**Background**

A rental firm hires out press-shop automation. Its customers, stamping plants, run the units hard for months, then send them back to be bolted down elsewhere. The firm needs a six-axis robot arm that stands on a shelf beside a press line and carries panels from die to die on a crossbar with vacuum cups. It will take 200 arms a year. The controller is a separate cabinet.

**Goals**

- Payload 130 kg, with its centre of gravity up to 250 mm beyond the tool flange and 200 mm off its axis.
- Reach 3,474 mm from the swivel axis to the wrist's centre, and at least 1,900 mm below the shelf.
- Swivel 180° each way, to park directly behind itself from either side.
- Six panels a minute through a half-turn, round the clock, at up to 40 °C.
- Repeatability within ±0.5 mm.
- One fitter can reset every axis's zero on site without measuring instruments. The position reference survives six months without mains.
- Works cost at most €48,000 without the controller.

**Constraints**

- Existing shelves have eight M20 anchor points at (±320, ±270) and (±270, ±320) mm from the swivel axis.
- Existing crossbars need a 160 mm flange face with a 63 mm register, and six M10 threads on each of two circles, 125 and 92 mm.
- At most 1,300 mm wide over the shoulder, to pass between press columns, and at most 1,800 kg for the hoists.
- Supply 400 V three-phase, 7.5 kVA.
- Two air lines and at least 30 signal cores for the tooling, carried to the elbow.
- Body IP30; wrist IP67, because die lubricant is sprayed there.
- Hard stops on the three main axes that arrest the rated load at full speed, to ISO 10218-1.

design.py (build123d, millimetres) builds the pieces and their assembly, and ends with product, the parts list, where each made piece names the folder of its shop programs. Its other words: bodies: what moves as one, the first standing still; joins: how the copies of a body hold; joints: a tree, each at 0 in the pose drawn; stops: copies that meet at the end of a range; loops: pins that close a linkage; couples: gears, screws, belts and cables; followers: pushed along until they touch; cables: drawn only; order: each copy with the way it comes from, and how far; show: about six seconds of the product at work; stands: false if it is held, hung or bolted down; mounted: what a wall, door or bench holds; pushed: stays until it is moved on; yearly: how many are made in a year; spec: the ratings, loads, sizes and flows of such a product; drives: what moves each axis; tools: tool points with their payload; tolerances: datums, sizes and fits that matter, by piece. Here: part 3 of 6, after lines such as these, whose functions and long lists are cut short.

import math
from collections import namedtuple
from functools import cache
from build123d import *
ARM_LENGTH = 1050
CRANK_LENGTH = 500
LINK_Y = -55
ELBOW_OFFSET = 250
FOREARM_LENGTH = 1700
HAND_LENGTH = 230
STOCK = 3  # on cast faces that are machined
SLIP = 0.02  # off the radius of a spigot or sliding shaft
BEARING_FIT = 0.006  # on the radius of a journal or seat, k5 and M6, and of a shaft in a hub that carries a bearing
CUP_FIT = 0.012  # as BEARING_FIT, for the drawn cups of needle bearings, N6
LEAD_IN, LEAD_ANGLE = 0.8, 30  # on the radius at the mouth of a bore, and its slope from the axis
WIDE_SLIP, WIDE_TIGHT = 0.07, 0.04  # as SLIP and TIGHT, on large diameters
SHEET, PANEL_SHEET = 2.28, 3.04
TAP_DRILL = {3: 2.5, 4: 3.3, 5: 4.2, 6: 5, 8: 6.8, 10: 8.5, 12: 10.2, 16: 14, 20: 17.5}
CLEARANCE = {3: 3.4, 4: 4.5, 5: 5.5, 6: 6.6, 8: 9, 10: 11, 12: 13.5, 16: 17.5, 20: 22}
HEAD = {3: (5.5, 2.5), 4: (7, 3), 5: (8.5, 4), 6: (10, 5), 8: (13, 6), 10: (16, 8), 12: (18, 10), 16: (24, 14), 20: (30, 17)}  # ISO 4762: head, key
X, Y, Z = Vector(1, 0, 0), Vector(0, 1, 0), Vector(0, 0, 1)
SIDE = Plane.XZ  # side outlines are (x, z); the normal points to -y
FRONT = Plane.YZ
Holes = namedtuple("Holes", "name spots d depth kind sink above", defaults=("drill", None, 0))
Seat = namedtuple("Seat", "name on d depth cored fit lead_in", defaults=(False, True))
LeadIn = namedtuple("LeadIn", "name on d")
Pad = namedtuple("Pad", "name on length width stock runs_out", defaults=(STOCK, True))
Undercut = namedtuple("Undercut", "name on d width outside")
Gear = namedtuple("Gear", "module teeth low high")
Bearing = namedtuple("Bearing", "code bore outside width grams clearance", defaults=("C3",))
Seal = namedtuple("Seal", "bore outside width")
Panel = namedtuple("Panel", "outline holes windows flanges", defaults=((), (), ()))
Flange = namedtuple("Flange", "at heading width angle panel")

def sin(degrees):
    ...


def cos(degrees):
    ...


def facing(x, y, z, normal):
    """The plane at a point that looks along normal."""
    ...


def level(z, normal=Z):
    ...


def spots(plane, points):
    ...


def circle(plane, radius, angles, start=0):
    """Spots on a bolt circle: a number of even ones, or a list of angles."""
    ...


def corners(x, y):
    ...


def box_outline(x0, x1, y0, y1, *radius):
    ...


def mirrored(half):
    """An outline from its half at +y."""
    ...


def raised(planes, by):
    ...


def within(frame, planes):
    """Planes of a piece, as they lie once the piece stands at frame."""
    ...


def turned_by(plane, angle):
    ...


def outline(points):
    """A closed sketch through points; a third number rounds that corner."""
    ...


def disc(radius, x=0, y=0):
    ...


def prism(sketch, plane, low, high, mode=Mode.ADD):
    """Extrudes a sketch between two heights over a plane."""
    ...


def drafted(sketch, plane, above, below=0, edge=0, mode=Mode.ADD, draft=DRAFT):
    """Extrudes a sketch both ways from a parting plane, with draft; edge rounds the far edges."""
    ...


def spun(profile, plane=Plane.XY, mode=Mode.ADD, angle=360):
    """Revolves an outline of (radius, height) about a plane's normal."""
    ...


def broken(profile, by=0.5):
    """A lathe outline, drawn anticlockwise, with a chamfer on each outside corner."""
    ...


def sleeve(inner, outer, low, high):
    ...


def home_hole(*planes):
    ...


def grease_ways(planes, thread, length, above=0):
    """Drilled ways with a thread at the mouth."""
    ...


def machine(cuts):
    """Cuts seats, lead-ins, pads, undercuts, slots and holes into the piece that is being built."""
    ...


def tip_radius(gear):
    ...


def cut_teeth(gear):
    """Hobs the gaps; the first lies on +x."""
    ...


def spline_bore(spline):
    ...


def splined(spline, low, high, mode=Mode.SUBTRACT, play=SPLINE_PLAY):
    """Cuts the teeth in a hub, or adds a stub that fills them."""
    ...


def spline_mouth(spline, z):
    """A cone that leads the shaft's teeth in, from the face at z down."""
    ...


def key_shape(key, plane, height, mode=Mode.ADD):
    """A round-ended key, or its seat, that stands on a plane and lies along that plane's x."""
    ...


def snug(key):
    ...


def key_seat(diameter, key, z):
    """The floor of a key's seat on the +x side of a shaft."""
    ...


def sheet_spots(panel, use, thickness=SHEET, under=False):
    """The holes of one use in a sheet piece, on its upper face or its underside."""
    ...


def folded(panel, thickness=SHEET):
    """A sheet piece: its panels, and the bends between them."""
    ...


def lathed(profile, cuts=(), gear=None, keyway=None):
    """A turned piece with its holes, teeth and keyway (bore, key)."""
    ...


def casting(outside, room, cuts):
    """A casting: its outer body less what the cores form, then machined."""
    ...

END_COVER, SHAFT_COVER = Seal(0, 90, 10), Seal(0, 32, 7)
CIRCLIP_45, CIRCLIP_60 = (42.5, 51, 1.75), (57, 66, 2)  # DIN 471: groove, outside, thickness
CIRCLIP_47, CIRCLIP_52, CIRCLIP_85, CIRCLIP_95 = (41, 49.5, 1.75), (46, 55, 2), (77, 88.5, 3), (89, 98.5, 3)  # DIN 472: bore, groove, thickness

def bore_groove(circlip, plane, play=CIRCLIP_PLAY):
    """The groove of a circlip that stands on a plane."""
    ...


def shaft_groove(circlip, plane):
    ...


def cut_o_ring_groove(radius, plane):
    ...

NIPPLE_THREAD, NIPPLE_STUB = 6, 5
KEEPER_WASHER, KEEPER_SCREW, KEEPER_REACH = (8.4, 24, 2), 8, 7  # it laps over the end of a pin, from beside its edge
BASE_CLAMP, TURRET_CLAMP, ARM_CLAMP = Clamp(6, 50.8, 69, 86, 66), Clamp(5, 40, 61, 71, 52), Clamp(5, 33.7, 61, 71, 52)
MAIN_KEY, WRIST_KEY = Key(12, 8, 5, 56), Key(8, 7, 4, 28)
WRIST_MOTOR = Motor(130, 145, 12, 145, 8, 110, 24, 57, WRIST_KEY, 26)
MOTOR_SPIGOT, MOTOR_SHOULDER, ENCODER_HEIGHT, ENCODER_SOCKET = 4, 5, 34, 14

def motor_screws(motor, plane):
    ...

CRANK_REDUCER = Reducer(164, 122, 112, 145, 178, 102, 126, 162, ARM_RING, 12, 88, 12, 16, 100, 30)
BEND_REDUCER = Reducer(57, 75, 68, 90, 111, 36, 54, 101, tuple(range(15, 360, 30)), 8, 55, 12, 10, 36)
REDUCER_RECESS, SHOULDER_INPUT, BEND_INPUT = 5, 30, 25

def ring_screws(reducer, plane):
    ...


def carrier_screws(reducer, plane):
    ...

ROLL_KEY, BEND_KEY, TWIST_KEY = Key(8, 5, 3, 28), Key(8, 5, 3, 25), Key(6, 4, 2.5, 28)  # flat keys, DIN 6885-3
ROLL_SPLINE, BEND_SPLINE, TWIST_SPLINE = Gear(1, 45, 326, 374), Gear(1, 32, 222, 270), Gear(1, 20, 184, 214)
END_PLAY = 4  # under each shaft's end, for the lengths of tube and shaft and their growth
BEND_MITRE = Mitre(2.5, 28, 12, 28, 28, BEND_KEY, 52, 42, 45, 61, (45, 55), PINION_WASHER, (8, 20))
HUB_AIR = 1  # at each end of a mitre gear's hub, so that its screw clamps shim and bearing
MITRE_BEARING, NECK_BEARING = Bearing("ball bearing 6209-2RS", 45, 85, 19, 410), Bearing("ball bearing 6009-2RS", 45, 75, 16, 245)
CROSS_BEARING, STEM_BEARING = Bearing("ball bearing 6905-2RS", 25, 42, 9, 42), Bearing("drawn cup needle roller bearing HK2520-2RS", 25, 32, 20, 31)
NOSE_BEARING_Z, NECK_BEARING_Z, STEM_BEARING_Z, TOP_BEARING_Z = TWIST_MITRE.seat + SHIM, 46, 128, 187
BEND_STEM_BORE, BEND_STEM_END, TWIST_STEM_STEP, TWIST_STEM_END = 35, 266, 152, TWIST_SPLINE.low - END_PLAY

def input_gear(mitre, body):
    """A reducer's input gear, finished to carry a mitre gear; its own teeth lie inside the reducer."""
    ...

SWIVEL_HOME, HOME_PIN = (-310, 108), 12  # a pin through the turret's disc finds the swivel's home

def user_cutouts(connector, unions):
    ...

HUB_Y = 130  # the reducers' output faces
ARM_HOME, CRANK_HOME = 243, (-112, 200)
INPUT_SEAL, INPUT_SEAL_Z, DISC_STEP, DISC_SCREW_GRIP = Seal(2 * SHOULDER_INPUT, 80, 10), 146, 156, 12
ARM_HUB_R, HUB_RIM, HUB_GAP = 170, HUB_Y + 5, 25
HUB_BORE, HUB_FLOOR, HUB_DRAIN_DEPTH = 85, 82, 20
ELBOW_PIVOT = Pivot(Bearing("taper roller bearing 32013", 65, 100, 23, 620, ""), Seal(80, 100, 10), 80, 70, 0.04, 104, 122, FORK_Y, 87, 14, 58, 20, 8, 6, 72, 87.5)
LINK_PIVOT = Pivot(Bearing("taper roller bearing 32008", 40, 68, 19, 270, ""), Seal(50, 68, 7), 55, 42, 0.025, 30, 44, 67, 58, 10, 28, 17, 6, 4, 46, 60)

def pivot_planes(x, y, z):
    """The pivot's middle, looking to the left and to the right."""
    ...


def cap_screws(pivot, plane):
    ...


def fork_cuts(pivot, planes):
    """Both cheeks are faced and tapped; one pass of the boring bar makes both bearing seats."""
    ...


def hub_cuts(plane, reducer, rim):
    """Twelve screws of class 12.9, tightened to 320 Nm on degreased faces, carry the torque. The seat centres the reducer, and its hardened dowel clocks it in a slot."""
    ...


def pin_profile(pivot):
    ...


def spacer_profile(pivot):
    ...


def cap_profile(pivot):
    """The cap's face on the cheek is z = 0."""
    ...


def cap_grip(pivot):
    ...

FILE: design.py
def cap_cuts(pivot):
    return [Holes("Screws", cap_screws(pivot, level(cap_grip(pivot))), CLEARANCE[pivot.screw], cap_grip(pivot) + 1, sink=(HEAD[pivot.screw][0] + 1, pivot.screw)),
            *grease_ways([level(pivot.crown)], NIPPLE_THREAD, pivot.crown + 1)]


@cache
def make_elbow_shaft():
    return lathed(pin_profile(ELBOW_PIVOT))


@cache
def make_elbow_spacer():
    return lathed(spacer_profile(ELBOW_PIVOT))


@cache
def make_elbow_cap():
    return lathed(cap_profile(ELBOW_PIVOT), cap_cuts(ELBOW_PIVOT))


@cache
def make_link_pin():
    return lathed(pin_profile(LINK_PIVOT))


@cache
def make_link_spacer():
    return lathed(spacer_profile(LINK_PIVOT))


@cache
def make_link_cap():
    return lathed(cap_profile(LINK_PIVOT), cap_cuts(LINK_PIVOT))


# ---------------------------------------------------------------- crank and link
CRANK_HUB_R, LINK_EYE_R, LINK_SLOT = 146, 61, 33
CRANK_PARTING = SIDE.offset(-LINK_Y)
CRANK_SIDE = [(-138, 40), (-127, 225, 60), (-116, 330), (-86, CRANK_LENGTH, 6), (0, CRANK_LENGTH), (57, CRANK_LENGTH - 20), (21, 350, 60), (21, 160, 40), (70, 110), (0, 0)]
CRANK_FRONT = [(-120, 0), (-HUB_GAP - 2, 0), (-HUB_GAP - 2, 255, 40), (10, 345, 40), (10, 600), (-120, 600)]
CRANK_LUG = [(-110, 250), (-138, 268), (-131.5, 332), (-105, 345)]
LINK_PLANES = pivot_planes(0, LINK_Y, CRANK_LENGTH)
CRANK_CLAMP_AT = [(-90, 190, -HUB_GAP - 2), (-15, 190, -HUB_GAP - 2), (-58, 365, 10)]  # x, z, and y of the inner face
CRANK_CLAMPS = [Holes("Clamping holes", [facing(x, -120, z, -Y) for x, z, _ in CRANK_CLAMP_AT], 8, 38), Holes("Clamping holes", [facing(x, y, z, Y) for x, z, y in CRANK_CLAMP_AT], 8, 56)]
CRANK_HUB = (facing(0, -HUB_Y, 0, -Y), CRANK_REDUCER, CRANK_HUB_R - 1.5)
CRANK_CUTS = [*hub_cuts(*CRANK_HUB), *fork_cuts(LINK_PIVOT, LINK_PLANES), Holes("Home pin hole", [facing(CRANK_HOME[0], -120, CRANK_HOME[1], -Y)], HOME_PIN, 15, "ream")]


@cache
def crank_outside():
    with BuildPart() as crank:
        drafted(outline(CRANK_SIDE), CRANK_PARTING, 70, 70)
        prism(outline(CRANK_FRONT), FRONT, -200, 200, Mode.INTERSECT)
        drafted(disc(CRANK_HUB_R), CRANK_PARTING, HUB_RIM + STOCK + LINK_Y, -HUB_GAP - LINK_Y)
        drafted(disc(LINK_EYE_R, 0, CRANK_LENGTH), CRANK_PARTING, LINK_PIVOT.cheek + STOCK, LINK_PIVOT.cheek + STOCK)
        drafted(outline(CRANK_LUG), CRANK_PARTING, 55, 25)
    return crank.part


@cache
def crank_room():
    with BuildPart() as room:
        spun([(0, -10), (118, -10), (116, HUB_FLOOR, 10), (HUB_BORE / 2, HUB_FLOOR), (HUB_BORE / 2, 170), (0, 170)], facing(0, 0, 0, -Y))
        prism(outline([(-45, 100), (-100, 48), (-108, 225), (-80, 385), (-36, 385), (5, 288), (5, 100)]), SIDE, 43, 86)
        prism(outline([(-68, 432, 10), (-24, 424, 20), (26, 305), (110, 305), (110, 600), (-68, 600)]), CRANK_PARTING, -LINK_SLOT, LINK_SLOT)
        prism(disc(LINK_PIVOT.bearing.outside / 2 - 2.5, 0, CRANK_LENGTH), CRANK_PARTING, -100, 100)
    return room.part


@cache
def make_crank():
    return casting(crank_outside(), crank_room(), [*CRANK_CLAMPS, *CRANK_CUTS])


LINK_SIDE = [(20, -36), (262, -36, 80), (358, 0, 80), (925, 0, 120), (ARM_LENGTH - 30, -42), (ARM_LENGTH, 50), (905, 100, 200), (322, 100, 80), (212, 45, 80), (20, 45)]
LINK_NECK, LINK_BODY, LINK_BOSS_R = 21, 26, 55
LINK_CHEEK = [(68, 60), (90, 12, 150), (190, -44), (400, -44), (400, -10), (900, -10), (975, 20, 60), (1000, 110), (68, 110)]
LINK_PAD, LINK_PAD_HOLES = (485, 56), [(-35, 0), (35, 0)]
LINK_FAR_PAD = box_outline(835, 895, 10, 90, 6)
LINK_SCALLOP, LINK_SCALLOP_AXIS = [(0, -10), (150, -10), (208, 1), (0, 1)], facing(LINK_PAD[0], -LINK_BODY, -150, -Y)
LINK_EYES = [pivot_planes(x, 0, 0) for x in (0, ARM_LENGTH)]
LINK_CUTS = [
    *(Seat("Eye face", plane.offset(LINK_PIVOT.eye + STOCK), 2 * LINK_BOSS_R + 4, STOCK, LINK_PIVOT.pin - 5) for eye in LINK_EYES for plane in eye),
    *(Seat("Pin bore", eye[0].offset(LINK_PIVOT.eye), LINK_PIVOT.pin, 2 * LINK_PIVOT.eye + 0.5, LINK_PIVOT.pin - 5, True) for eye in LINK_EYES),
    *(LeadIn("Pin bore", eye[1].offset(LINK_PIVOT.eye), LINK_PIVOT.pin) for eye in LINK_EYES),
    Holes("Pad holes", spots(facing(LINK_PAD[0], LINK_BODY + 5, LINK_PAD[1], Y), LINK_PAD_HOLES), 8, 16, "tap"),
    Holes("Pad holes, through", spots(facing(LINK_PAD[0], LINK_BODY + 5, LINK_PAD[1], Y), LINK_PAD_HOLES), TAP_DRILL[8], 2 * LINK_BODY + 6),
]


@cache
def link_outside():
    with BuildPart() as link:
        drafted(outline(LINK_SIDE), SIDE, LINK_BODY, LINK_BODY, edge=4)
        # the necks are thinner than the body
        for low, high in ((LINK_NECK, 40), (-40, -LINK_NECK)):
            with BuildPart(mode=Mode.SUBTRACT):
                prism(outline(box_outline(-10, ARM_LENGTH + 10, -60, 108)), SIDE, low, high)
                drafted(outline(LINK_CHEEK), SIDE, 41, 41, mode=Mode.SUBTRACT, draft=2)
        for x in (0, ARM_LENGTH):
            drafted(disc(LINK_BOSS_R, x), SIDE, LINK_PIVOT.eye + STOCK, LINK_PIVOT.eye + STOCK)
        with BuildSketch(mode=Mode.PRIVATE) as pad:
            with Locations(LINK_PAD):
                SlotOverall(116, 46)
        drafted(pad.sketch, SIDE, 0, LINK_BODY + 5, edge=2, draft=3)
        drafted(outline(LINK_FAR_PAD), SIDE, LINK_BODY + 3, edge=2, draft=3)
        spun(LINK_SCALLOP, LINK_SCALLOP_AXIS, Mode.SUBTRACT)
    return link.part


@cache
def link_room():
    with BuildPart() as room:
        for x in (0, ARM_LENGTH):
            drafted(disc(LINK_PIVOT.pin / 2 - 2.5, x), SIDE, 60, 60, draft=0.01)
    return room.part


@cache
def make_link():
    return casting(link_outside(), link_room(), LINK_CUTS)


# ---------------------------------------------------------------- elbow housing, about the elbow axis
LEVER_Y, COLUMN_Y, COLUMN_FRONT, COLUMN_TOP, HOUSING_WALL = 100, 97, 327, 10, 13
COLUMN_ROOF = COLUMN_TOP - HOUSING_WALL
LEVER_SIDE = [(-32, -90), (124, -233), (150, -233), (150, 422, 30), (106, 482, 15), (72, 482, 8), (46, 440), (-24, 424), (-24, 50)]
LEVER_FORK = [(-24, 380), (148, 380), (148, 420, 20), (38, 556), (-10, CRANK_LENGTH), (-52, 470)]
LEVER_RIB = [(140, -20), (246, -20), (246, 146, 15), (140, 272)]

LEVER_RIB_PLAN = mirrored([(260, 72), (176, 72), (148, LEVER_Y - 2), (130, LEVER_Y - 2)])
LEVER_LUG = [(-15, 318), (-28, 340), (-48, 397), (-41, 412), (-15, 412)]
LEVER_ROOM = [(-10, -70), (130, -200), (314, -200), (314, COLUMN_ROOF, 12), (232, COLUMN_ROOF), (232, 140), (136, 255), (136, 416), (99, 468), (80, 468), (54, 426), (-10, 400)]
WINDOW_X, WINDOW_Z, WINDOW_HALF = 74, 350, 32
TUBE_TOP, HOUSING_DRUM_R, TUBE_BOLTS, CARRIER_R, CARRIER_FLANGE = -435, 125, 109, 95, 8
HOUSING_END = TUBE_TOP + CARRIER_FLANGE  # the bearing carrier's flange is clamped between housing and tube
FOREARM_AXIS = facing(ELBOW_OFFSET, 0, 0, Z)

# The three wrist drives: each motor's pinion turns an idler, and that the gear on one of the nested shafts.
WRIST_FACE = 18
WRIST_PINION, WRIST_IDLER = Gear(2.5, 32, 0, WRIST_FACE), Gear(2.5, 40, 0, WRIST_FACE)
ROLL_GEAR = BEND_GEAR = Gear(2.5, 64, 0, WRIST_FACE)
TWIST_GEAR = Gear(2.5, 48, 0, WRIST_FACE)
Pod = namedtuple("Pod", "heading gear motor_z")
PODS = {"roll": Pod(90, ROLL_GEAR, -260), "bend": Pod(270, BEND_GEAR, -230), "twist": Pod(0, TWIST_GEAR, -200)}
PLATE, POD_HALF, POD_NOSE, POD_TAIL, POD_FLOOR, POD_BOTTOM, MESH_DROP = 12.7, 104, 92, -112, -75, -88, -58
# A bearing on top of the twist gear runs in a boss under the gear chamber's roof, and keeps the nested gears from lifting out of each other
STACK_BEARING, STACK_SHOULDER, STACK_PLAY, STACK_BOSS_R, CHAMBER_ROOF = NECK_BEARING, 3, 1, 48, -213
STACK_BEARING_Z = PODS["twist"].motor_z + MESH_DROP + WRIST_FACE + STACK_SHOULDER
STACK_CORE = STACK_BEARING.outside - 2 * STOCK
CARRIER_RECESS = 9
IDLER_AT = -WRIST_PINION.module * (WRIST_PINION.teeth + WRIST_IDLER.teeth) / 2
WRIST_IDLER_BEARING, IDLER_PIN_LENGTH, IDLER_PIN_Z = Bearing("double-row angular contact bearing 3204", 20, 47, 20.6, 160), 80, -80
PLATE_SCREWS = [(x, y) for x in (-70, 52) for y in (-92, 92)]
MOTOR_PLATE_OUTLINE = mirrored([(POD_NOSE, POD_HALF - 30), (POD_NOSE - 30, POD_HALF), (POD_TAIL + 30, POD_HALF), (POD_TAIL, POD_HALF - 30)])


def pod_reach(pod):
    return -IDLER_AT + pod.gear.module * (pod.gear.teeth + WRIST_IDLER.teeth) / 2


def pod_plane(pod):
    """On the motor's axis at its flange; x points away from the forearm."""
    way = Vector(cos(pod.heading), sin(pod.heading), 0)
    return Plane(Vector(ELBOW_OFFSET, 0, pod.motor_z) + way * pod_reach(pod), x_dir=way, z_dir=Z)


def pod_cuts(pod):
    plane = pod_plane(pod)
    top = plane.offset(-PLATE)
    middle, tail = (turned_by(spot, 90) for spot in spots(top, [(0, 0), (POD_TAIL + 36, 0)]))
    return [Pad("Plate face", middle, 2 * POD_HALF + 4, 2 * POD_NOSE + 2),
            Pad("Plate face, along the column", tail, 2 * POD_HALF - 6, 80, runs_out=False),
            Holes("Plate screws", spots(top, PLATE_SCREWS), 8, 18, "tap"),
            Holes("Idler pin", spots(plane.offset(MESH_DROP), [(IDLER_AT, 0)]), 20, MESH_DROP - IDLER_PIN_Z, "ream", sink=(28.5, 4))]


LEVER_PLANES = pivot_planes(0, LINK_Y, CRANK_LENGTH)
ELBOW_EYE = pivot_planes(0, 0, 0)
OUTLET_PLANE = Plane((WINDOW_X, LEVER_Y, WINDOW_Z), x_dir=-X, z_dir=Y)
USER_PLANE = Plane((WINDOW_X, -LEVER_Y, WINDOW_Z - 40), x_dir=X, z_dir=-Y)
OUTLET_HALF, OUTLET_HEIGHT, OUTLET_DEPTH = 48, 70, 48
OUTLET_FOOT = Panel(box_outline(-OUTLET_HEIGHT, OUTLET_HEIGHT, 0, 16), [(x, 9, CLEARANCE[5], "lever") for x in (-40, 40)])
OUTLET_WALL = Panel(box_outline(-OUTLET_HEIGHT, OUTLET_HEIGHT, 0, OUTLET_DEPTH - 3 * SHEET), flanges=[Flange((0, OUTLET_DEPTH - 3 * SHEET), 90, 2 * OUTLET_HEIGHT, 90, OUTLET_FOOT)])
OUTLET_BOX = Panel(corners(OUTLET_HALF, OUTLET_HEIGHT), flanges=[*(Flange((way * OUTLET_HALF, 0), 90 - 90 * way, 2 * OUTLET_HEIGHT, -90, OUTLET_WALL) for way in (1, -1)),
                                                                  Flange((0, OUTLET_HEIGHT), 90, 2 * OUTLET_HALF, -90, Panel(box_outline(-OUTLET_HALF, OUTLET_HALF, 0, OUTLET_DEPTH - SHEET - 1)))])
OUTLET_SCREWS = within(OUTLET_PLANE.offset(OUTLET_DEPTH), sheet_spots(OUTLET_BOX, "lever"))
USER_PLATE_SCREWS, ELBOW_CONNECTOR_AT, ELBOW_UNIONS = corners(39, 61), (0, -30), [(-6, 10), (-6, 39)]
USER_PLATE = Panel(box_outline(-47, 47, -69, 69, 4), [*((*p, CLEARANCE[5], "lever") for p in USER_PLATE_SCREWS), *user_cutouts(ELBOW_CONNECTOR_AT, ELBOW_UNIONS)])
# The cover on the lever's back carries the harness clamp; its x runs up the lever.
LEVER_BACK = Plane((-26, 0, 204), x_dir=Z, z_dir=-X)
LEVER_HATCH, LEVER_COVER_SCREWS = box_outline(-76, 76, -40, 40, 10), [(x, y) for x in (-88, 0, 88) for y in (-51, 51)]
LEVER_COVER = Panel(box_outline(-98, 98, -60, 60, 5), [*((*p, CLEARANCE[6], "lever") for p in LEVER_COVER_SCREWS), *((0, way * ARM_CLAMP.pitch / 2, CLEARANCE[6], "clamp") for way in (1, -1))])
LEVER_EARTH = Plane((130, 0, 268), x_dir=Z, z_dir=-X)
POD_BOSS_R, POD_BOSS, DRUM_LUG = 24, 4, box_outline(106, 170, -342, -318, 5)
COVER_SCREWS, COVER_HALF, COVER_FRONT = [(x, y) for x in (268, 304) for y in (-55, 55)], 84, 316
ELBOW_COVER = Panel(box_outline(252, COVER_FRONT, -COVER_HALF, COVER_HALF), [(*p, CLEARANCE[6], "column") for p in COVER_SCREWS],
                    flanges=[Flange((COVER_FRONT, 0), 0, 2 * COVER_HALF, -45, Panel(box_outline(-COVER_HALF, COVER_HALF, 0, 20), flanges=[Flange((0, 20), 90, 2 * COVER_HALF, -45, Panel(box_outline(-COVER_HALF, COVER_HALF, 0, 160)))]))])
HOUSING_PADS = [(148, 340), (190, 212), (ELBOW_OFFSET + HOUSING_DRUM_R - 4, -375)]
HOUSING_CLAMP_AT = [(33, LEVER_Y, 340), (115, LEVER_Y, 340), (200, COLUMN_Y, -130), (290, COLUMN_Y, -130)]
HOUSING_CLAMPS = [Holes("Clamping holes", [facing(x, way * y, z, Y * way) for x, y, z in HOUSING_CLAMP_AT], 6, 20) for way in (1, -1)]
HOUSING_GREASE = [facing(ELBOW_OFFSET + POD_HALF + POD_BOSS, way * 140, PODS[name].motor_z - 48, X) for way, name in ((1, "roll"), (-1, "bend"))]
POD_BOSSES = [*HOUSING_GREASE, *(facing(ELBOW_OFFSET + 145, way * (POD_HALF + POD_BOSS), PODS["twist"].motor_z - 48, Y * way) for way in (1, -1))]
HOUSING_CUTS = [
    *(Seat("Boss face", plane.offset(ELBOW_PIVOT.eye + STOCK), 176, STOCK, ELBOW_PIVOT.pin - 5) for plane in ELBOW_EYE),
    Seat("Shaft bore", ELBOW_EYE[0].offset(ELBOW_PIVOT.eye), ELBOW_PIVOT.pin, 2 * ELBOW_PIVOT.eye + STOCK + 1, ELBOW_PIVOT.pin - 5, True),
    LeadIn("Shaft bore", ELBOW_EYE[1].offset(ELBOW_PIVOT.eye), ELBOW_PIVOT.pin),
    *fork_cuts(LINK_PIVOT, LEVER_PLANES),
    Seat("Tube face", facing(ELBOW_OFFSET, 0, HOUSING_END - STOCK, -Z), 2 * HOUSING_DRUM_R + 6, STOCK, 184),
    Seat("Carrier seat", facing(ELBOW_OFFSET, 0, HOUSING_END, -Z), 2 * CARRIER_R, CARRIER_RECESS, 184, True),
    Seat("Stack bearing seat", facing(ELBOW_OFFSET, 0, STACK_BEARING_Z, -Z), STACK_BEARING.outside, STACK_BEARING.width + STACK_PLAY, STACK_CORE, True),
    Holes("Tube screws", circle(facing(ELBOW_OFFSET, 0, HOUSING_END, -Z), TUBE_BOLTS, 12, 15), 10, 22, "tap"),
    *(cut for pod in PODS.values() for cut in pod_cuts(pod)),
    Pad("Cover face", Plane((291, 0, COLUMN_TOP), x_dir=Y, z_dir=Z), 2 * COLUMN_Y + 4, 82),
    Holes("Cover screws", spots(level(COLUMN_TOP), COVER_SCREWS), 6, 17, "tap"),
    Holes("Outlet box and user plate screws", [*raised(OUTLET_SCREWS, -SHEET), *spots(USER_PLANE, USER_PLATE_SCREWS)], 5, 18, "tap"),
    Holes("Hose pads", [facing(x + 12, y, z, X) for x, z in HOUSING_PADS[::2] for y in (-52, 52)], 8, 14, "tap", above=2),
    Holes("Lever cover screws", spots(LEVER_BACK, LEVER_COVER_SCREWS), 6, 19, "tap"),
    Holes("Earth screw", [LEVER_EARTH], 6, 12, "tap", above=1),
    *grease_ways(HOUSING_GREASE, NIPPLE_THREAD, 32),
]


@cache
def elbow_housing_outside():
    with BuildPart() as housing:
        drafted(outline(LEVER_SIDE), SIDE, LEVER_Y, LEVER_Y, edge=5)
        drafted(disc(86), SIDE, ELBOW_PIVOT.eye + STOCK, ELBOW_PIVOT.eye + STOCK)
        drafted(outline(LEVER_FORK), SIDE, LINK_PIVOT.cheek - LINK_Y - 2, LINK_PIVOT.cheek + LINK_Y - 2)
        drafted(disc(LINK_EYE_R + 1, 0, CRANK_LENGTH), SIDE, LINK_PIVOT.cheek - LINK_Y + STOCK, LINK_PIVOT.cheek + LINK_Y + STOCK)
        drafted(outline(LEVER_LUG), SIDE, 0, 72)
        with BuildPart():
            drafted(outline(LEVER_RIB), SIDE, LEVER_Y, LEVER_Y)
            prism(outline(LEVER_RIB_PLAN), Plane.XY, -30, 300, Mode.INTERSECT)
        drafted(outline([(128, -330), (COLUMN_FRONT, -330), (COLUMN_FRONT, COLUMN_TOP + STOCK, 26), (128, COLUMN_TOP + STOCK)]), SIDE, COLUMN_Y, COLUMN_Y, edge=6)
        spun([(0, HOUSING_END - STOCK), (HOUSING_DRUM_R, HOUSING_END - STOCK), (HOUSING_DRUM_R, -290), (HOUSING_DRUM_R - 25, -278), (0, -278)], FOREARM_AXIS)
        for x, z in HOUSING_PADS:
            drafted(outline(box_outline(x - 45, x + 12.3, z - 12, z + 12, 5)), SIDE, 66, 66, draft=0.6)
        drafted(outline(DRUM_LUG), SIDE, 66, 66)
        prism(outline(box_outline(-100, 100, -62, 62, 6)), LEVER_BACK, -8, 0)
        # the gear pockets
        for boss in POD_BOSSES:
            spun([(0, -POD_BOSS - 1), (POD_BOSS_R + 2, -POD_BOSS - 1), (POD_BOSS_R, 0, 2), (0, 0)], boss)
        for pod in PODS.values():
            plane, inner = pod_plane(pod), 60 - pod_reach(pod)
            prism(disc(18, IDLER_AT), plane, POD_BOTTOM - 6, POD_BOTTOM + 1)
            with BuildPart():
                prism(outline(mirrored([*MOTOR_PLATE_OUTLINE[:2], (inner, POD_HALF)])), plane, POD_BOTTOM, -PLATE - 2)
                prism(outline(MOTOR_PLATE_OUTLINE), plane, -PLATE - 2, STOCK - PLATE)
                if pod.heading == 0:
                    prism(outline([(inner, POD_BOTTOM), (45, POD_BOTTOM, 20), (POD_NOSE, -26), (POD_NOSE, 0), (inner, 0)]), Plane(plane.origin, x_dir=X, z_dir=-Y), -120, 120, Mode.INTERSECT)
    return housing.part


@cache
def elbow_housing_room():
    with BuildPart() as room:
        # the lever and the column, round the shaft's boss
        prism(outline(LEVER_ROOM), SIDE, HOUSING_WALL - COLUMN_Y, COLUMN_Y - HOUSING_WALL)
        for way in (1, -1):
            prism(outline([(137, way * 90), (170, way * 59), (260, way * 59), (260, way * 90)]), Plane.XY, COLUMN_ROOF - 1, 300, Mode.SUBTRACT)
        prism(outline([(-12, 376), (36, 424), (-12, 424)]), CRANK_PARTING, -LINK_SLOT - HOUSING_WALL, LINK_SLOT + HOUSING_WALL, Mode.SUBTRACT)
        prism(outline(box_outline(-125, 0, -72, 92)), SIDE, -30, 30)
        prism(outline(LEVER_HATCH), LEVER_BACK, -20, 20)
        prism(disc(10), LEVER_EARTH, -8, 0, Mode.SUBTRACT)
        prism(outline(box_outline(-44, 44, 26, 86, 14)), FRONT, 225, 275)
        prism(outline(box_outline(152, 190, -20, 46, 12)), Plane.XY, 170, 290)
        prism(disc(88), SIDE, -30, 30)
        for way in (1, -1):
            prism(disc(60), facing(0, 0, 0, Y * way), 30, 110, Mode.SUBTRACT)
        prism(disc(ELBOW_PIVOT.pin / 2 - 2.5), SIDE, -140, 140)
        for plane, span in ((OUTLET_PLANE, (-52, 46)), (USER_PLANE, (-56, 54))):
            prism(outline(box_outline(-WINDOW_HALF, WINDOW_HALF, *span, 10)), plane, -25, 25)
        prism(outline([(-110, 330), (-26, 330), (-26, 378), (62, 470), (64, 600), (-110, 600)]), CRANK_PARTING, -LINK_SLOT, LINK_SLOT)
        prism(disc(LINK_PIVOT.bearing.outside / 2 - 2.5, 0, CRANK_LENGTH), CRANK_PARTING, -100, 100)
        # the gear chamber and its three pockets
        spun([(0, HOUSING_END - 40), (92, HOUSING_END - 40), (92, HOUSING_END + 11), (93.5, HOUSING_END + 14), (93.5, -398, 8), (106, -384, 8), (106, -318), (87, -300), (87, -264), (70, -262), (0, -262)], FOREARM_AXIS)
        prism(outline(box_outline(141, COLUMN_FRONT - HOUSING_WALL, HOUSING_WALL - COLUMN_Y, COLUMN_Y - HOUSING_WALL, 10)), Plane.XY, -316, CHAMBER_ROOF)
        for pod in PODS.values():
            plane, inner = pod_plane(pod), -pod_reach(pod)
            nose = 50 if pod.heading == 0 else 72
            with BuildPart():
                prism(outline(box_outline(inner, -20, -60, 60)), plane, MESH_DROP - 6, -26)
                prism(outline(box_outline(IDLER_AT - 15, nose, -78, 78, 14)), plane, MESH_DROP - 6, 25)
                prism(disc(48), plane, POD_FLOOR, -30)
                prism(disc(14, IDLER_AT), plane, POD_FLOOR, MESH_DROP + 2, Mode.SUBTRACT)
        spun([(STACK_CORE / 2, STACK_BEARING_Z), (STACK_BOSS_R, STACK_BEARING_Z, 2), (STACK_BOSS_R + 1, CHAMBER_ROOF - 4, 6), (STACK_BOSS_R + 6, CHAMBER_ROOF + 1), (STACK_CORE / 2, CHAMBER_ROOF + 1)], FOREARM_AXIS, Mode.SUBTRACT)
    return room.part


@cache
def make_elbow_housing():
    return casting(elbow_housing_outside(), elbow_housing_room(), [*HOUSING_CLAMPS, *HOUSING_CUTS])


WRIST_KEEPER = facing(IDLER_AT, WRIST_IDLER_BEARING.bore / 2 + KEEPER_REACH, 0, Z)
MOTOR_PLATE_CUTS = [
    Seat("Motor pilot", level(0), WRIST_MOTOR.spigot, PLATE + 0.5, 107, True),
    Holes("Motor screws", motor_screws(WRIST_MOTOR, level(0)), 8, PLATE + 3, "tap"),
    Holes("Housing screws", spots(level(0), PLATE_SCREWS), CLEARANCE[8], PLATE + 1),
    Holes("Idler pin", spots(level(0), [(IDLER_AT, 0)]), 20.02, PLATE + 1, "ream"),
    Holes("Keeper screw", [WRIST_KEEPER], KEEPER_SCREW, PLATE + 3, "tap"),
]


@cache
def make_motor_plate():
    with BuildPart() as plate:
        prism(outline(MOTOR_PLATE_OUTLINE), Plane.XY, -PLATE, 0)
        machine(MOTOR_PLATE_CUTS)
    return plate.part


@cache
def make_outlet_box():
    return folded(OUTLET_BOX)


@cache
def make_user_plate():
    return folded(USER_PLATE, PANEL_SHEET)


@cache
def make_lever_cover():
    return folded(LEVER_COVER)


@cache
def make_elbow_cover():
    return folded(ELBOW_COVER)


# ---------------------------------------------------------------- wrist gears and nested shafts
# Each shaft's gear runs in a double-row bearing, which takes the tilt of its overhung teeth, and has a lip seal against the gear chamber's grease.
ROLL_BEARING, BEND_BEARING, TWIST_BEARING = (Bearing(f"double-row angular contact bearing {code}-2RS", *sizes) for code, *sizes in ((3012, 60, 95, 26, 620), (3910, 50, 72, 16, 180), (3907, 35, 55, 14, 105)))
ROLL_SEAL, BEND_SEAL, TWIST_SEAL = Seal(75, 95, 10), Seal(50, 65, 8), Seal(35, 47, 7)
ROLL_BEARING_Z, SEAL_GAP = -361, 3
# The shafts are tubes, straightened to 0.1 of run-out. They are pressed and keyed into the gears up to a shoulder, and slide on splines in the wrist.
# stock and bore are the tube's; honed: its finished bore, if a bush runs in it; runs_in: the bore round its own bush.
Shaft = namedtuple("Shaft", "stock bore seat key top top_seat spline honed runs_in", defaults=(None, None))
ROLL_SHAFT = Shaft(47.625, 38.1, 47.2, ROLL_KEY, -329, 41, ROLL_SPLINE, honed=38.3)
BEND_SHAFT = Shaft(34.925, 25.4, 34.5, BEND_KEY, -296, 32, BEND_SPLINE, honed=25.6, runs_in=ROLL_SHAFT.honed)
TWIST_SHAFT = Shaft(22.225, 12.7, 22, TWIST_KEY, -256, 39, TWIST_SPLINE, runs_in=BEND_SHAFT.honed)
# At mid-span a greased bush on each inner shaft runs in the next shaft, and steadies it against whirling
# It snaps into a ground groove, which the bore round it then keeps it in. Its slit takes up its growth when warm, and lets air and grease by.
BUSH_Z, BUSH_LENGTH, BUSH_SLIT, BUSH_PLAY = -915, 30, 2, 0.1  # its lower face; the play is off its diameter
BUSH_SECTION, BUSH_END_ROOM, BUSH_CORNER = 2.5, 0.25, 0.3  # from the groove's floor to the bore; at each end; the groove's radii and the bush's inner chamfers
SHAFT_TRAVEL = 1500  # to thread one shaft through the next
NECK_DEPTH, NECK_LENGTH, NECK_ROUND = 2.5, 12, 6.35  # room for the hob behind each spline, from its tips
SHAFT_LEAD_IN, COUPLING_R, COUPLING_END = (0.3, 1.5), 15, TWIST_SPLINE.low + 24
TWIST_COUPLING = broken([(spline_bore(TWIST_SPLINE) / 2, TWIST_STEM_STEP), (COUPLING_R, TWIST_STEM_STEP), (COUPLING_R, COUPLING_END), *spline_mouth(TWIST_SPLINE, COUPLING_END)])
IDLER_SPACER = broken(sleeve(WRIST_IDLER_BEARING.bore / 2 + 0.1, 13, MESH_DROP + WRIST_IDLER_BEARING.width, -PLATE - 0.2), 0.3)
PINION_TOP = -MESH_DROP - MOTOR_SHOULDER
WRIST_PINION_BLANK = broken([(12, 0), (tip_radius(WRIST_PINION), 0), (tip_radius(WRIST_PINION), WRIST_FACE), (20, WRIST_FACE), (20, PINION_TOP), (12, PINION_TOP)])
# An idler's bearing lies between a lip and a circlip.
IDLER_LIP, IDLER_LIP_R, IDLER_HUB_R, IDLER_HUB_TOP, IDLER_SEAT_R = 2.5, 20.5, 31, 26, WRIST_IDLER_BEARING.outside / 2 - BEARING_FIT
WRIST_IDLER_BLANK = broken([(IDLER_LIP_R, -IDLER_LIP), (IDLER_HUB_R, -IDLER_LIP), (IDLER_HUB_R, 0), (tip_radius(WRIST_IDLER), 0), (tip_radius(WRIST_IDLER), WRIST_FACE), (IDLER_HUB_R, WRIST_FACE),
                            (IDLER_HUB_R, IDLER_HUB_TOP), (IDLER_SEAT_R, IDLER_HUB_TOP), (IDLER_SEAT_R, 0), (IDLER_LIP_R, 0)])
WRIST_IDLER_CIRCLIP = level(WRIST_IDLER_BEARING.width)
WRIST_IDLER_GROOVE = bore_groove(CIRCLIP_47, WRIST_IDLER_CIRCLIP, play=0.1)


def seal_depth(bearing, seal):
    """A seal lies under the bearing of the next gear."""
    return bearing.width + SEAL_GAP + seal.width


def nest(bearing, seal):
    return [(bearing.outside / 2 - BEARING_FIT, bearing.width), (seal.outside / 2, seal_depth(bearing, seal))]


def shaft_gear_blank(pod, shaft, bearing, shoulder, shoulder_low, recesses, stub=()):
    """A gear whose hub runs in a bearing; recesses: radius and depth of each step in its upper face; stub: the outline of what stands on that face."""
    journal, seat, stop = bearing.bore / 2 + BEARING_FIT, shaft.seat / 2, shaft.top - pod.motor_z - MESH_DROP
    hub_low, steps = stop - shaft.top_seat + 2, [*recesses, (seat - 2.5, WRIST_FACE - stop)]
    bore = [(r, WRIST_FACE - z) for (_, start), (r, depth) in zip([(0, 0), *steps], steps) for z in (start, depth)]
    return broken([(seat, hub_low), (journal, hub_low), (journal, shoulder_low), (shoulder / 2, shoulder_low), (shoulder / 2, 0), (tip_radius(pod.gear), 0), (tip_radius(pod.gear), WRIST_FACE), *stub, *bore, (seat, stop)])


ROLL_MESH = PODS["roll"].motor_z + MESH_DROP
ROLL_GEAR_BLANK = shaft_gear_blank(PODS["roll"], ROLL_SHAFT, ROLL_BEARING, ROLL_SEAL.bore, ROLL_BEARING_Z + ROLL_BEARING.width - ROLL_MESH, nest(BEND_BEARING, BEND_SEAL))
ROLL_GEAR_GROOVE = shaft_groove(CIRCLIP_60, level(ROLL_BEARING_Z - ROLL_MESH, -Z))
BEND_GEAR_BLANK = shaft_gear_blank(PODS["bend"], BEND_SHAFT, BEND_BEARING, 57, -12, nest(TWIST_BEARING, TWIST_SEAL))
STUB_R, STUB_BORE_R, STUB_LOW = STACK_BEARING.bore / 2 + BEARING_FIT, SHAFT_COVER.outside / 2 + 1, WRIST_FACE + STACK_SHOULDER
TWIST_STUB = [(26, WRIST_FACE), (26, STUB_LOW), (STUB_R, STUB_LOW), (STUB_R, STUB_LOW + STACK_BEARING.width), (STUB_BORE_R, STUB_LOW + STACK_BEARING.width), (STUB_BORE_R, WRIST_FACE)]
TWIST_GEAR_BLANK = shaft_gear_blank(PODS["twist"], TWIST_SHAFT, TWIST_BEARING, 42, -12, [(SHAFT_COVER.outside / 2, SHAFT_COVER.width)], TWIST_STUB)
CARRIER_SEAT = ROLL_BEARING_Z - TUBE_TOP
CARRIER_SPIGOT = CARRIER_R - WIDE_SLIP
CARRIER_PROFILE = broken([(43.5, -5.5), (CARRIER_SPIGOT, -5.5), (CARRIER_SPIGOT, 0), (HOUSING_DRUM_R - 1, 0), (HOUSING_DRUM_R - 1, CARRIER_FLANGE), (CARRIER_SPIGOT, CARRIER_FLANGE), (CARRIER_SPIGOT, 16), (70, 16), (58, 28), (58, CARRIER_SEAT + 40),
                          (ROLL_BEARING.outside / 2, CARRIER_SEAT + 40), (ROLL_BEARING.outside / 2, CARRIER_SEAT), (43.5, CARRIER_SEAT)], 0.8)
CARRIER_CUTS = [Holes("Tube screws", circle(level(CARRIER_FLANGE), TUBE_BOLTS, 12, 15), CLEARANCE[10], CARRIER_FLANGE + 1)]
CARRIER_GROOVE = bore_groove(CIRCLIP_95, level(CARRIER_SEAT + ROLL_BEARING.width))


def shaft_key_seat(shaft):
    return key_seat(shaft.seat, shaft.key, shaft.top - 3 - shaft.key.length / 2)


def shaft_spline(shaft):
    """In the forearm's coordinates."""
    return shaft.spline._replace(low=shaft.spline.low - FOREARM_LENGTH, high=shaft.spline.high - FOREARM_LENGTH)


def shaft_ends(shaft):
    """Radius and heights of the ground ends: the seat in the gear, and the tips of the spline."""
    spline = shaft_spline(shaft)
    return (shaft.seat / 2 + BEARING_FIT, shaft.top - shaft.top_seat, shaft.top), (tip_radius(spline), spline.low, spline.high - 5)


def shaft_neck(shaft):
    """Radius and heights of its floor."""
    spline = shaft_spline(shaft)
    return tip_radius(spline) - NECK_DEPTH, spline.high, spline.high + NECK_LENGTH


def shaft_tip(shaft):
    """The outline of the ground lead-in at the gear; at the wrist the hub's cone leads the spline in."""
    top, (by, length) = shaft_ends(shaft)[0][0], SHAFT_LEAD_IN
    return [(top, shaft.top - length), (top - by, shaft.top)]


def shaft_mouth(shaft):
    """The outline of the ground cone that leads a bush into the honed bore."""
    by, length = SHAFT_LEAD_IN
    return [(shaft.honed / 2, shaft.top - length), (shaft.honed / 2 + by, shaft.top)]


def bush_groove(shaft):
    """Radius and heights of its floor."""
    return shaft.runs_in / 2 - BUSH_SECTION, BUSH_Z - BUSH_END_ROOM, BUSH_Z + BUSH_LENGTH + BUSH_END_ROOM


def bush_profile(shaft):
    """With a lead-in at both ends, so that it goes on either way round."""
    inner, outer, cone = bush_groove(shaft)[0], (shaft.runs_in - BUSH_PLAY) / 2, LEAD_IN * cos(LEAD_ANGLE) / sin(LEAD_ANGLE)
    end = [(inner, BUSH_CORNER), (inner + BUSH_CORNER, 0), (outer - LEAD_IN, 0), (outer, cone)]
    return [*end, *((r, BUSH_LENGTH - z) for r, z in reversed(end))]


def shaft_bush(shaft):
    with BuildPart() as bush:
        spun(bush_profile(shaft))
        prism(outline(box_outline(0, shaft.runs_in, -BUSH_SLIT / 2, BUSH_SLIT / 2)), Plane.XY, 0, BUSH_LENGTH, Mode.SUBTRACT)
    return bush.part


def nested_shaft(shaft):
    bore, spline, (top, bottom) = shaft.bore / 2, shaft_spline(shaft), (end[0] for end in shaft_ends(shaft))
    with BuildPart() as piece:
        spun([(bore, spline.low), (bottom, spline.low), (bottom, spline.high), (shaft.stock / 2, spline.high), (shaft.stock / 2, shaft.top - shaft.top_seat), (top, shaft.top - shaft.top_seat), *shaft_tip(shaft), (bore, shaft.top)])
        key_shape(snug(shaft.key), shaft_key_seat(shaft), 10, Mode.SUBTRACT)
        neck, low, high = shaft_neck(shaft)
        spun([(neck, low - NECK_ROUND, NECK_ROUND), (neck + 10, low - NECK_ROUND), (neck + 10, high + NECK_ROUND), (neck, high + NECK_ROUND, NECK_ROUND)], mode=Mode.SUBTRACT)
        if shaft.honed:
            spun([(0, spline.low), (shaft.honed / 2, spline.low), *shaft_mouth(shaft), (0, shaft.top)], mode=Mode.SUBTRACT)
        if shaft.runs_in:
            floor, low, high = bush_groove(shaft)
            spun([(floor, low, BUSH_CORNER), (shaft.stock, low), (shaft.stock, high), (floor, high, BUSH_CORNER)], mode=Mode.SUBTRACT)
        cut_teeth(spline)
    return piece.part


@cache
def make_wrist_pinion():
    return lathed(WRIST_PINION_BLANK, gear=WRIST_PINION, keyway=(WRIST_MOTOR.shaft, WRIST_KEY))


@cache
def make_wrist_idler():
    return lathed(WRIST_IDLER_BLANK, [WRIST_IDLER_GROOVE], WRIST_IDLER)


@cache
def make_roll_gear():
    return lathed(ROLL_GEAR_BLANK, [ROLL_GEAR_GROOVE], ROLL_GEAR, (ROLL_SHAFT.seat, ROLL_KEY))


@cache
def make_bend_gear():
    return lathed(BEND_GEAR_BLANK, gear=BEND_GEAR, keyway=(BEND_SHAFT.seat, BEND_KEY))


@cache
def make_twist_gear():
    return lathed(TWIST_GEAR_BLANK, gear=TWIST_GEAR, keyway=(TWIST_SHAFT.seat, TWIST_KEY))


@cache
def make_bearing_carrier():
    return lathed(CARRIER_PROFILE, [CARRIER_GROOVE, *CARRIER_CUTS])


@cache
def make_roll_shaft():
    return nested_shaft(ROLL_SHAFT)


@cache
def make_bend_shaft():
    return nested_shaft(BEND_SHAFT)


@cache
def make_twist_shaft():
    return nested_shaft(TWIST_SHAFT)


@cache
def make_bend_shaft_bush():
    return shaft_bush(BEND_SHAFT)


@cache
def make_twist_shaft_bush():
    return shaft_bush(TWIST_SHAFT)


@cache
def make_twist_coupling():
    with BuildPart() as coupling:
        spun(TWIST_COUPLING)
        splined(TWIST_SPLINE, TWIST_STEM_STEP, COUPLING_END)
    return coupling.part


@cache
def make_idler_spacer():
    return lathed(IDLER_SPACER)


# ---------------------------------------------------------------- forearm tube, from its top face
TUBE_LENGTH, TUBE_R, TUBE_BORE_R, TUBE_FLANGE, TUBE_END_R = 945, 82.5, 70, 18, 100
TUBE_PADS, TUBE_PAD_X = (-215, -490, -765), 92
ROLL_PILOT, ROLL_RING = 73, 86
TUBE_END = level(-TUBE_LENGTH, -Z)
# A wall with a lip seal closes the roll reducer's grease room. Grease goes in at the tube and out at the reducer's output flange
ROLL_ROOM, TUBE_WALL, TUBE_WALL_BORE = 37, 14, 72
TUBE_GREASE = facing(0, 1 - TUBE_END_R, 31 - TUBE_LENGTH, -Y)
TUBE_TURNED = [
    Undercut("Flange face", level(STOCK + 1), 0, STOCK + 1, 260),
    Undercut("Flange rim", level(1), 2 * HOUSING_DRUM_R - 2, 30, 270),
    Undercut("Flange back", level(-TUBE_FLANGE), 198, 6, 270),
    Undercut("Carrier recess", level(0), 2 * CARRIER_R, 6, 0),
    Undercut("End face", TUBE_END.offset(STOCK + 1), 0, STOCK + 1, 220),
    Undercut("Reducer pilot", TUBE_END, 2 * ROLL_PILOT, ROLL_ROOM, 0),
    Undercut("Seal bore", TUBE_END.offset(-ROLL_ROOM), INPUT_SEAL.outside, INPUT_SEAL.width, 0),
]
TUBE_LEAD_INS = [LeadIn(cut.name, cut.on, cut.d) for cut in TUBE_TURNED if not cut.outside]
TUBE_HOLES = [
    Holes("Housing screws", circle(level(0), TUBE_BOLTS, 12, 15), CLEARANCE[10], TUBE_FLANGE + 0.5),
    Holes("Reducer screws", circle(TUBE_END, ROLL_RING, 12, 15), 8, 20, "tap"),
    Holes("Hose pads", [facing(way * TUBE_PAD_X, y, z, X * way) for way in (1, -1) for z in TUBE_PADS for y in (-32, 32)], 6, 9, "tap"),
    Holes("Grease way", [TUBE_GREASE], NIPPLE_THREAD, 31, "tap", above=2),
    home_hole(facing(0, TUBE_END_R, 12 - TUBE_LENGTH, Y)),
]


@cache
def forearm_tube_outside():
    flange, end = HOUSING_DRUM_R + 2, -TUBE_LENGTH
    with BuildPart() as tube:
        spun([(0, end - STOCK), (TUBE_END_R, end - STOCK + 2), (TUBE_END_R, end + 32, 20), (TUBE_R, end + 82, 60), (TUBE_R, -66, 60), (96, -34, 10), (97, -TUBE_FLANGE - STOCK - 1), (flange, -TUBE_FLANGE - 2), (flange, 2), (0, STOCK + 0.9)])
        for z in TUBE_PADS:
            drafted(outline(box_outline(-45, 45, z - 14, z + 14, 10)), FRONT, TUBE_PAD_X, TUBE_PAD_X, edge=2, draft=2)
    return tube.part


@cache
def forearm_tube_room():
    with BuildPart() as room:
        spun(sleeve(0, TUBE_BORE_R, -TUBE_LENGTH - 70, 70))
        low, high = ROLL_ROOM - STOCK - TUBE_LENGTH, ROLL_ROOM + TUBE_WALL - TUBE_LENGTH
        spun([(TUBE_WALL_BORE / 2, low), (TUBE_BORE_R + 1, low), (TUBE_BORE_R + 1, high + 6), (TUBE_BORE_R - 5, high, 6), (TUBE_WALL_BORE / 2, high)], mode=Mode.SUBTRACT)
    return room.part


@cache
def make_forearm_tube():
    return casting(forearm_tube_outside(), forearm_tube_room(), [*TUBE_TURNED, *TUBE_LEAD_INS, *TUBE_HOLES])


# ---------------------------------------------------------------- wrist, about its centre
ROLL_RATIO, TWIST_RATIO = 51, 41
ROLL_FACE, WRIST_FLANGE, WRIST_FLANGE_R, WRIST_BOLTS, WRIST_BOLT_COUNT = 220, 15, 83, 69, 10  # the roll reducer's output face
ROLL_CASE = (ROLL_FACE + 36, FOREARM_LENGTH + TUBE_TOP - TUBE_LENGTH)
CHEEK_BEARING, CHEEK_SEAL, CHEEK_BEARING_Y, WRIST_CHEEK = Bearing("drawn cup needle roller bearing HK5012", 50, 58, 12, 42), Seal(50, 62, 5), 38, 55
ROLL_DRAIN, ROLL_DRAIN_R, ROLL_INPUT_TOP = facing(0, -78.3, ROLL_FACE + 22, -Y), 44, 370
ROLL_INPUT_BEARING = (36, 280, 292)  # radius and heights of the bearing that holds the input in its reducer
NECK = [(0, 44, 52), (100, 44, 55), (142, 44.5, 55), (160, 52, 56), (188, 58, 58), (ROLL_FACE - 8, 58.5, 58.5)]  # z, half depth, half width
NECK_PAD, NECK_PAD_X = box_outline(-22, 22, 157, 173, 6), 60
BARREL_R, BEND_DISC_R = 44, 98
BEND_PLANE = facing(0, -62, 0, -Y)  # the bend reducer's output face
ROLL_OUTPUT_TAPS = [Holes("wrist", circle(level(ROLL_FACE, -Z), WRIST_BOLTS, WRIST_BOLT_COUNT), 10, 18, "tap"),
                    Holes("grease way", [facing(0, -ROLL_DRAIN_R, ROLL_CASE[1] + 22, Z)], 8, ROLL_CASE[1] - ROLL_FACE + 4), *grease_ways([ROLL_DRAIN], NIPPLE_THREAD, 34, 1)]


@cache
def make_roll_case():
    low, top = ROLL_CASE
    with BuildPart() as case:
        spun(broken([(58.05, low), (95, low), (95, low + 30), (94, low + 31), (95, low + 32), (95, top), (ROLL_PILOT - SLIP, top), (ROLL_PILOT - SLIP, top + 25), (58.05, top + 25)], 1))
        cut_o_ring_groove(ROLL_PILOT + 4.5, level(top))
        machine([Holes("ring", circle(level(top), ROLL_RING, 12, 15), CLEARANCE[8], top - low)])
    return case.part


@cache
def make_roll_output():
    spigot = MITRE_BEARING.outside / 2 - SLIP
    with BuildPart() as output:
        spun(broken([(24, ROLL_FACE - 6), (spigot, ROLL_FACE - 6), (spigot, ROLL_FACE), (78.5, ROLL_FACE), (78.5, ROLL_CASE[0] - 0.5), (58, ROLL_CASE[0] - 0.5), (58, ROLL_CASE[1] + 22), (30.05, ROLL_CASE[1] + 22), (30.05, 270), (24, 270)], 1))
        rim, low, high = ROLL_INPUT_BEARING
        spun(sleeve(0, rim + 0.05, low - 0.1, high + 0.1), mode=Mode.SUBTRACT)
        cut_o_ring_groove(48, level(ROLL_FACE, -Z))
        machine(ROLL_OUTPUT_TAPS)
    return output.part

@cache
def make_roll_input():
    floor, relief = ROLL_SPLINE.low - END_PLAY, tip_radius(ROLL_SPLINE) + 0.5
    with BuildPart() as gear:
        spun(broken([(20.5, 270.5), (30, 270.5), (30, ROLL_INPUT_TOP), *spline_mouth(ROLL_SPLINE, ROLL_INPUT_TOP), (spline_bore(ROLL_SPLINE) / 2, ROLL_SPLINE.low), (relief, ROLL_SPLINE.low), (relief, floor), (20.5, floor)], 1))
        spun(sleeve(25, *ROLL_INPUT_BEARING))
        splined(ROLL_SPLINE, ROLL_SPLINE.low, ROLL_INPUT_TOP)
    return gear.part


BEND_TAIL = 57  # the bearing of the input gear's tail, in the cover, from the reducer's output face


@cache
def make_bend_input_gear():
    seat, journal = BEND_TAIL - BEND_PLANE.origin.Y, CROSS_BEARING.bore / 2 + BEARING_FIT
    return input_gear(BEND_MITRE, [(BEND_INPUT, BEND_MITRE.end + HUB_AIR), (BEND_INPUT, seat - 9), (15, seat - 9), (15, seat), (journal, seat), (journal, seat + CROSS_BEARING.width), (0, seat + CROSS_BEARING.width)])


NECK_CIRCLIP = level(TOP_BEARING_Z + MITRE_BEARING.width)
WRIST_GREASE = [Plane(way * (BARREL_R - 0.7), x_dir=Y, z_dir=way) for way in (Vector(sin(a), 0, -cos(a)) for a in (-45, 45))]
SPLINE_GREASE = facing(0, -WRIST_FLANGE_R, ROLL_FACE - WRIST_FLANGE / 2, -Y)  # from here grease reaches all three splines
# The walls beside the mitre gears and the cartridge are bored with their bearings' seats; what stays as cored is 4 or more away.
BARREL_CORE, CHEEK_CORE, GEAR_WAY_END = 71, 48, 22
WRIST_CUTS = [
    Seat("Flange face", level(ROLL_FACE + STOCK), 172, STOCK, 77),
    Undercut("Flange back", level(ROLL_FACE - WRIST_FLANGE), 119, 6, 190),
    Seat("Flange pilot and upper bearing seat", level(ROLL_FACE), MITRE_BEARING.outside, ROLL_FACE - TOP_BEARING_Z, 77, True),
    Seat("Lower bearing seat", level(80), NECK_BEARING.outside, 80 - GEAR_WAY_END, 70, True, lead_in=False),  # the cored taper leads the bearing in, and it floats here
    bore_groove(CIRCLIP_85, NECK_CIRCLIP),
    Holes("Flange screws", circle(level(ROLL_FACE), WRIST_BOLTS, WRIST_BOLT_COUNT), CLEARANCE[10], WRIST_FLANGE + 0.5),
    Seat("Disc face", BEND_PLANE.offset(3 + STOCK), 2 * BEND_DISC_R + 6, STOCK, 76),
    Seat("Reducer seat", BEND_PLANE.offset(3), 2 * BEND_REDUCER.output, 3, 76, True),
    Seat("Gear bearing seat", BEND_PLANE, MITRE_BEARING.outside, MITRE_BEARING.width + 0.05, 76, True),
    Seat("Way for the mitre gear", BEND_PLANE.offset(-MITRE_BEARING.width), 77, -BEND_PLANE.origin.Y - MITRE_BEARING.width - GEAR_WAY_END, BARREL_CORE),
    Holes("Reducer bolts", carrier_screws(BEND_REDUCER, BEND_PLANE), 10, 17, "tap"),
    Seat("Cheek face", facing(0, WRIST_CHEEK + STOCK, 0, Y), 2 * BARREL_R + 4, STOCK, CHEEK_CORE),
    Seat("Cheek seal bore", facing(0, WRIST_CHEEK, 0, Y), CHEEK_SEAL.outside, CHEEK_SEAL.width, CHEEK_CORE, True),
    Seat("Cheek bearing seat", facing(0, CHEEK_BEARING_Y + CHEEK_BEARING.width, 0, Y), CHEEK_BEARING.outside - 2 * CUP_FIT, CHEEK_BEARING.width, CHEEK_CORE, True),
    Seat("Way for the cartridge", facing(0, CHEEK_BEARING_Y, 0, Y), CHEEK_BEARING.bore + 3, CHEEK_BEARING_Y - GEAR_WAY_END, CHEEK_CORE),
    home_hole(facing(0, WRIST_FLANGE_R, ROLL_FACE - WRIST_FLANGE / 2, Y), facing(BEND_DISC_R, -58, 0, X)),
    Holes("Grease ways", WRIST_GREASE, NIPPLE_THREAD, 10, "tap", above=1),
    *grease_ways([SPLINE_GREASE], NIPPLE_THREAD, WRIST_FLANGE_R - MITRE_BEARING.outside / 2 + 1, 1),
]


@cache
def wrist_body_outside():
    with BuildPart() as wrist:
        for z, depth, width in NECK:
            with BuildSketch(level(z)):
                Ellipse(depth, width)
        loft(ruled=True)
        drafted(outline(NECK_PAD), FRONT, NECK_PAD_X, NECK_PAD_X, edge=2)
        spun(sleeve(0, WRIST_FLANGE_R, ROLL_FACE - WRIST_FLANGE - STOCK, ROLL_FACE + STOCK))
        spun([(0, -WRIST_CHEEK - STOCK), (BARREL_R - 0.5, -WRIST_CHEEK - STOCK), (BARREL_R - 0.5, 34, 3), (62, 36, 5), (72, 46, 5), (BEND_DISC_R, 49, 3), (BEND_DISC_R, 65 + STOCK), (0, 65 + STOCK)], facing(0, 0, 0, -Y))
    return wrist.part


@cache
def wrist_body_room():
    with BuildPart() as room:
        spun([(0, 10), (35, 10), (35, 66), (38.5, 80), (38.5, TOP_BEARING_Z + 2), (40, TOP_BEARING_Z + 5), (40, 260), (0, 260)])
        spun([(0, -95), (CHEEK_CORE / 2, -95), (CHEEK_CORE / 2, -30), (BARREL_CORE / 2, -20), (BARREL_CORE / 2, 41), (40, 48), (40, 105), (0, 105)], facing(0, 0, 0, -Y))
    return room.part


@cache
def make_wrist_body():
    return casting(wrist_body_outside(), wrist_body_room(), WRIST_CUTS)


BEND_COVER_GRIP, BEND_COVER_TOP = 11, 86
BEND_COVER = broken([(0, BEND_TAIL + 11), (CROSS_BEARING.outside / 2, BEND_TAIL + 11), (CROSS_BEARING.outside / 2, BEND_TAIL - 1), (66, BEND_TAIL - 1), (66, BEND_REDUCER.top - 4), (BEND_REDUCER.body - 10 - SLIP, BEND_REDUCER.top - 4), (BEND_REDUCER.body - 10 - SLIP, BEND_REDUCER.top), (BEND_REDUCER.rim, BEND_REDUCER.top),
                     (BEND_REDUCER.rim, BEND_REDUCER.top + BEND_COVER_GRIP), (91, BEND_REDUCER.top + BEND_COVER_GRIP), (91, 78), (78, 78), (74, BEND_COVER_TOP), (0, BEND_COVER_TOP)], 1)
BEND_COVER_GREASE = spots(level(BEND_COVER_TOP), [(0, 56), (0, -56)])
BEND_COVER_CUTS = [Holes("Screws", ring_screws(BEND_REDUCER, level(BEND_REDUCER.top + BEND_COVER_GRIP)), CLEARANCE[8], BEND_COVER_GRIP + 1), *grease_ways(BEND_COVER_GREASE, NIPPLE_THREAD, BEND_COVER_TOP - BEND_TAIL + 2)]


@cache
def make_bend_cover():
    return lathed(BEND_COVER, BEND_COVER_CUTS)


# The head: a ring on the bend reducer, a gear case on the other side, and the boss for the twist reducer.
BEND_RANGE = 130
RING_Y, CASE_Y, CASE_FLOOR, HEAD_END, HEAD_R = (-67, -98), (58, 100), 72, -166, 75
CROSS_GEAR = Gear(2.5, 40, 84, 98)
CROSS_DROP = CROSS_GEAR.module * CROSS_GEAR.teeth
CASE_OUTLINE = [(-34, 68, 15), (-67, 36, 25), (-69, -135, 20), (-48, HEAD_END - 2, 12), (48, HEAD_END - 2, 12), (69, -135, 20), (67, 36, 25), (34, 68, 15)]
CASE_SCREWS = [(0, 61), *((way * x, z) for x, z in ((52, 33), (58, -33), (61, -96), (48, -141)) for way in (1, -1))]
CROSS_PLANES = [facing(0, 0, z, Y) for z in (0, -CROSS_DROP)]
CARTRIDGE_BOLTS, CARTRIDGE_FLANGE, TWIST_RING, TWIST_PILOT, TWIST_FLANGE = 31, 6, 66.5, 57.5, 32
TWIST_RING_ANGLES = range(10, 360, 20)
FLANGE_TOP = 30 - HAND_LENGTH
HEAD_END_PLANE = level(HEAD_END, -Z)
# The last mitre gear's bearing is held in the head; the tail of its input gear runs in the reducer's output. Sizes are from the gear's apex
INPUT_BEARING, TAIL_BEARING = Bearing("ball bearing 6205", 25, 52, 15, 130), Bearing("ball bearing 6902", 15, 28, 7, 16)
LAST_APEX, TWIST_TAIL = level(-CROSS_DROP, -Z), 70
INPUT_CIRCLIP = LAST_APEX.offset(NOSE_BEARING_Z + INPUT_BEARING.width)
HEAD_GREASE = [facing(way * (HEAD_R - 0.2), 0, HEAD_END + 21, X * way) for way in (1, -1)]


def on_case(y, points):
    return [facing(x, y, z, Y) for x, z in points]
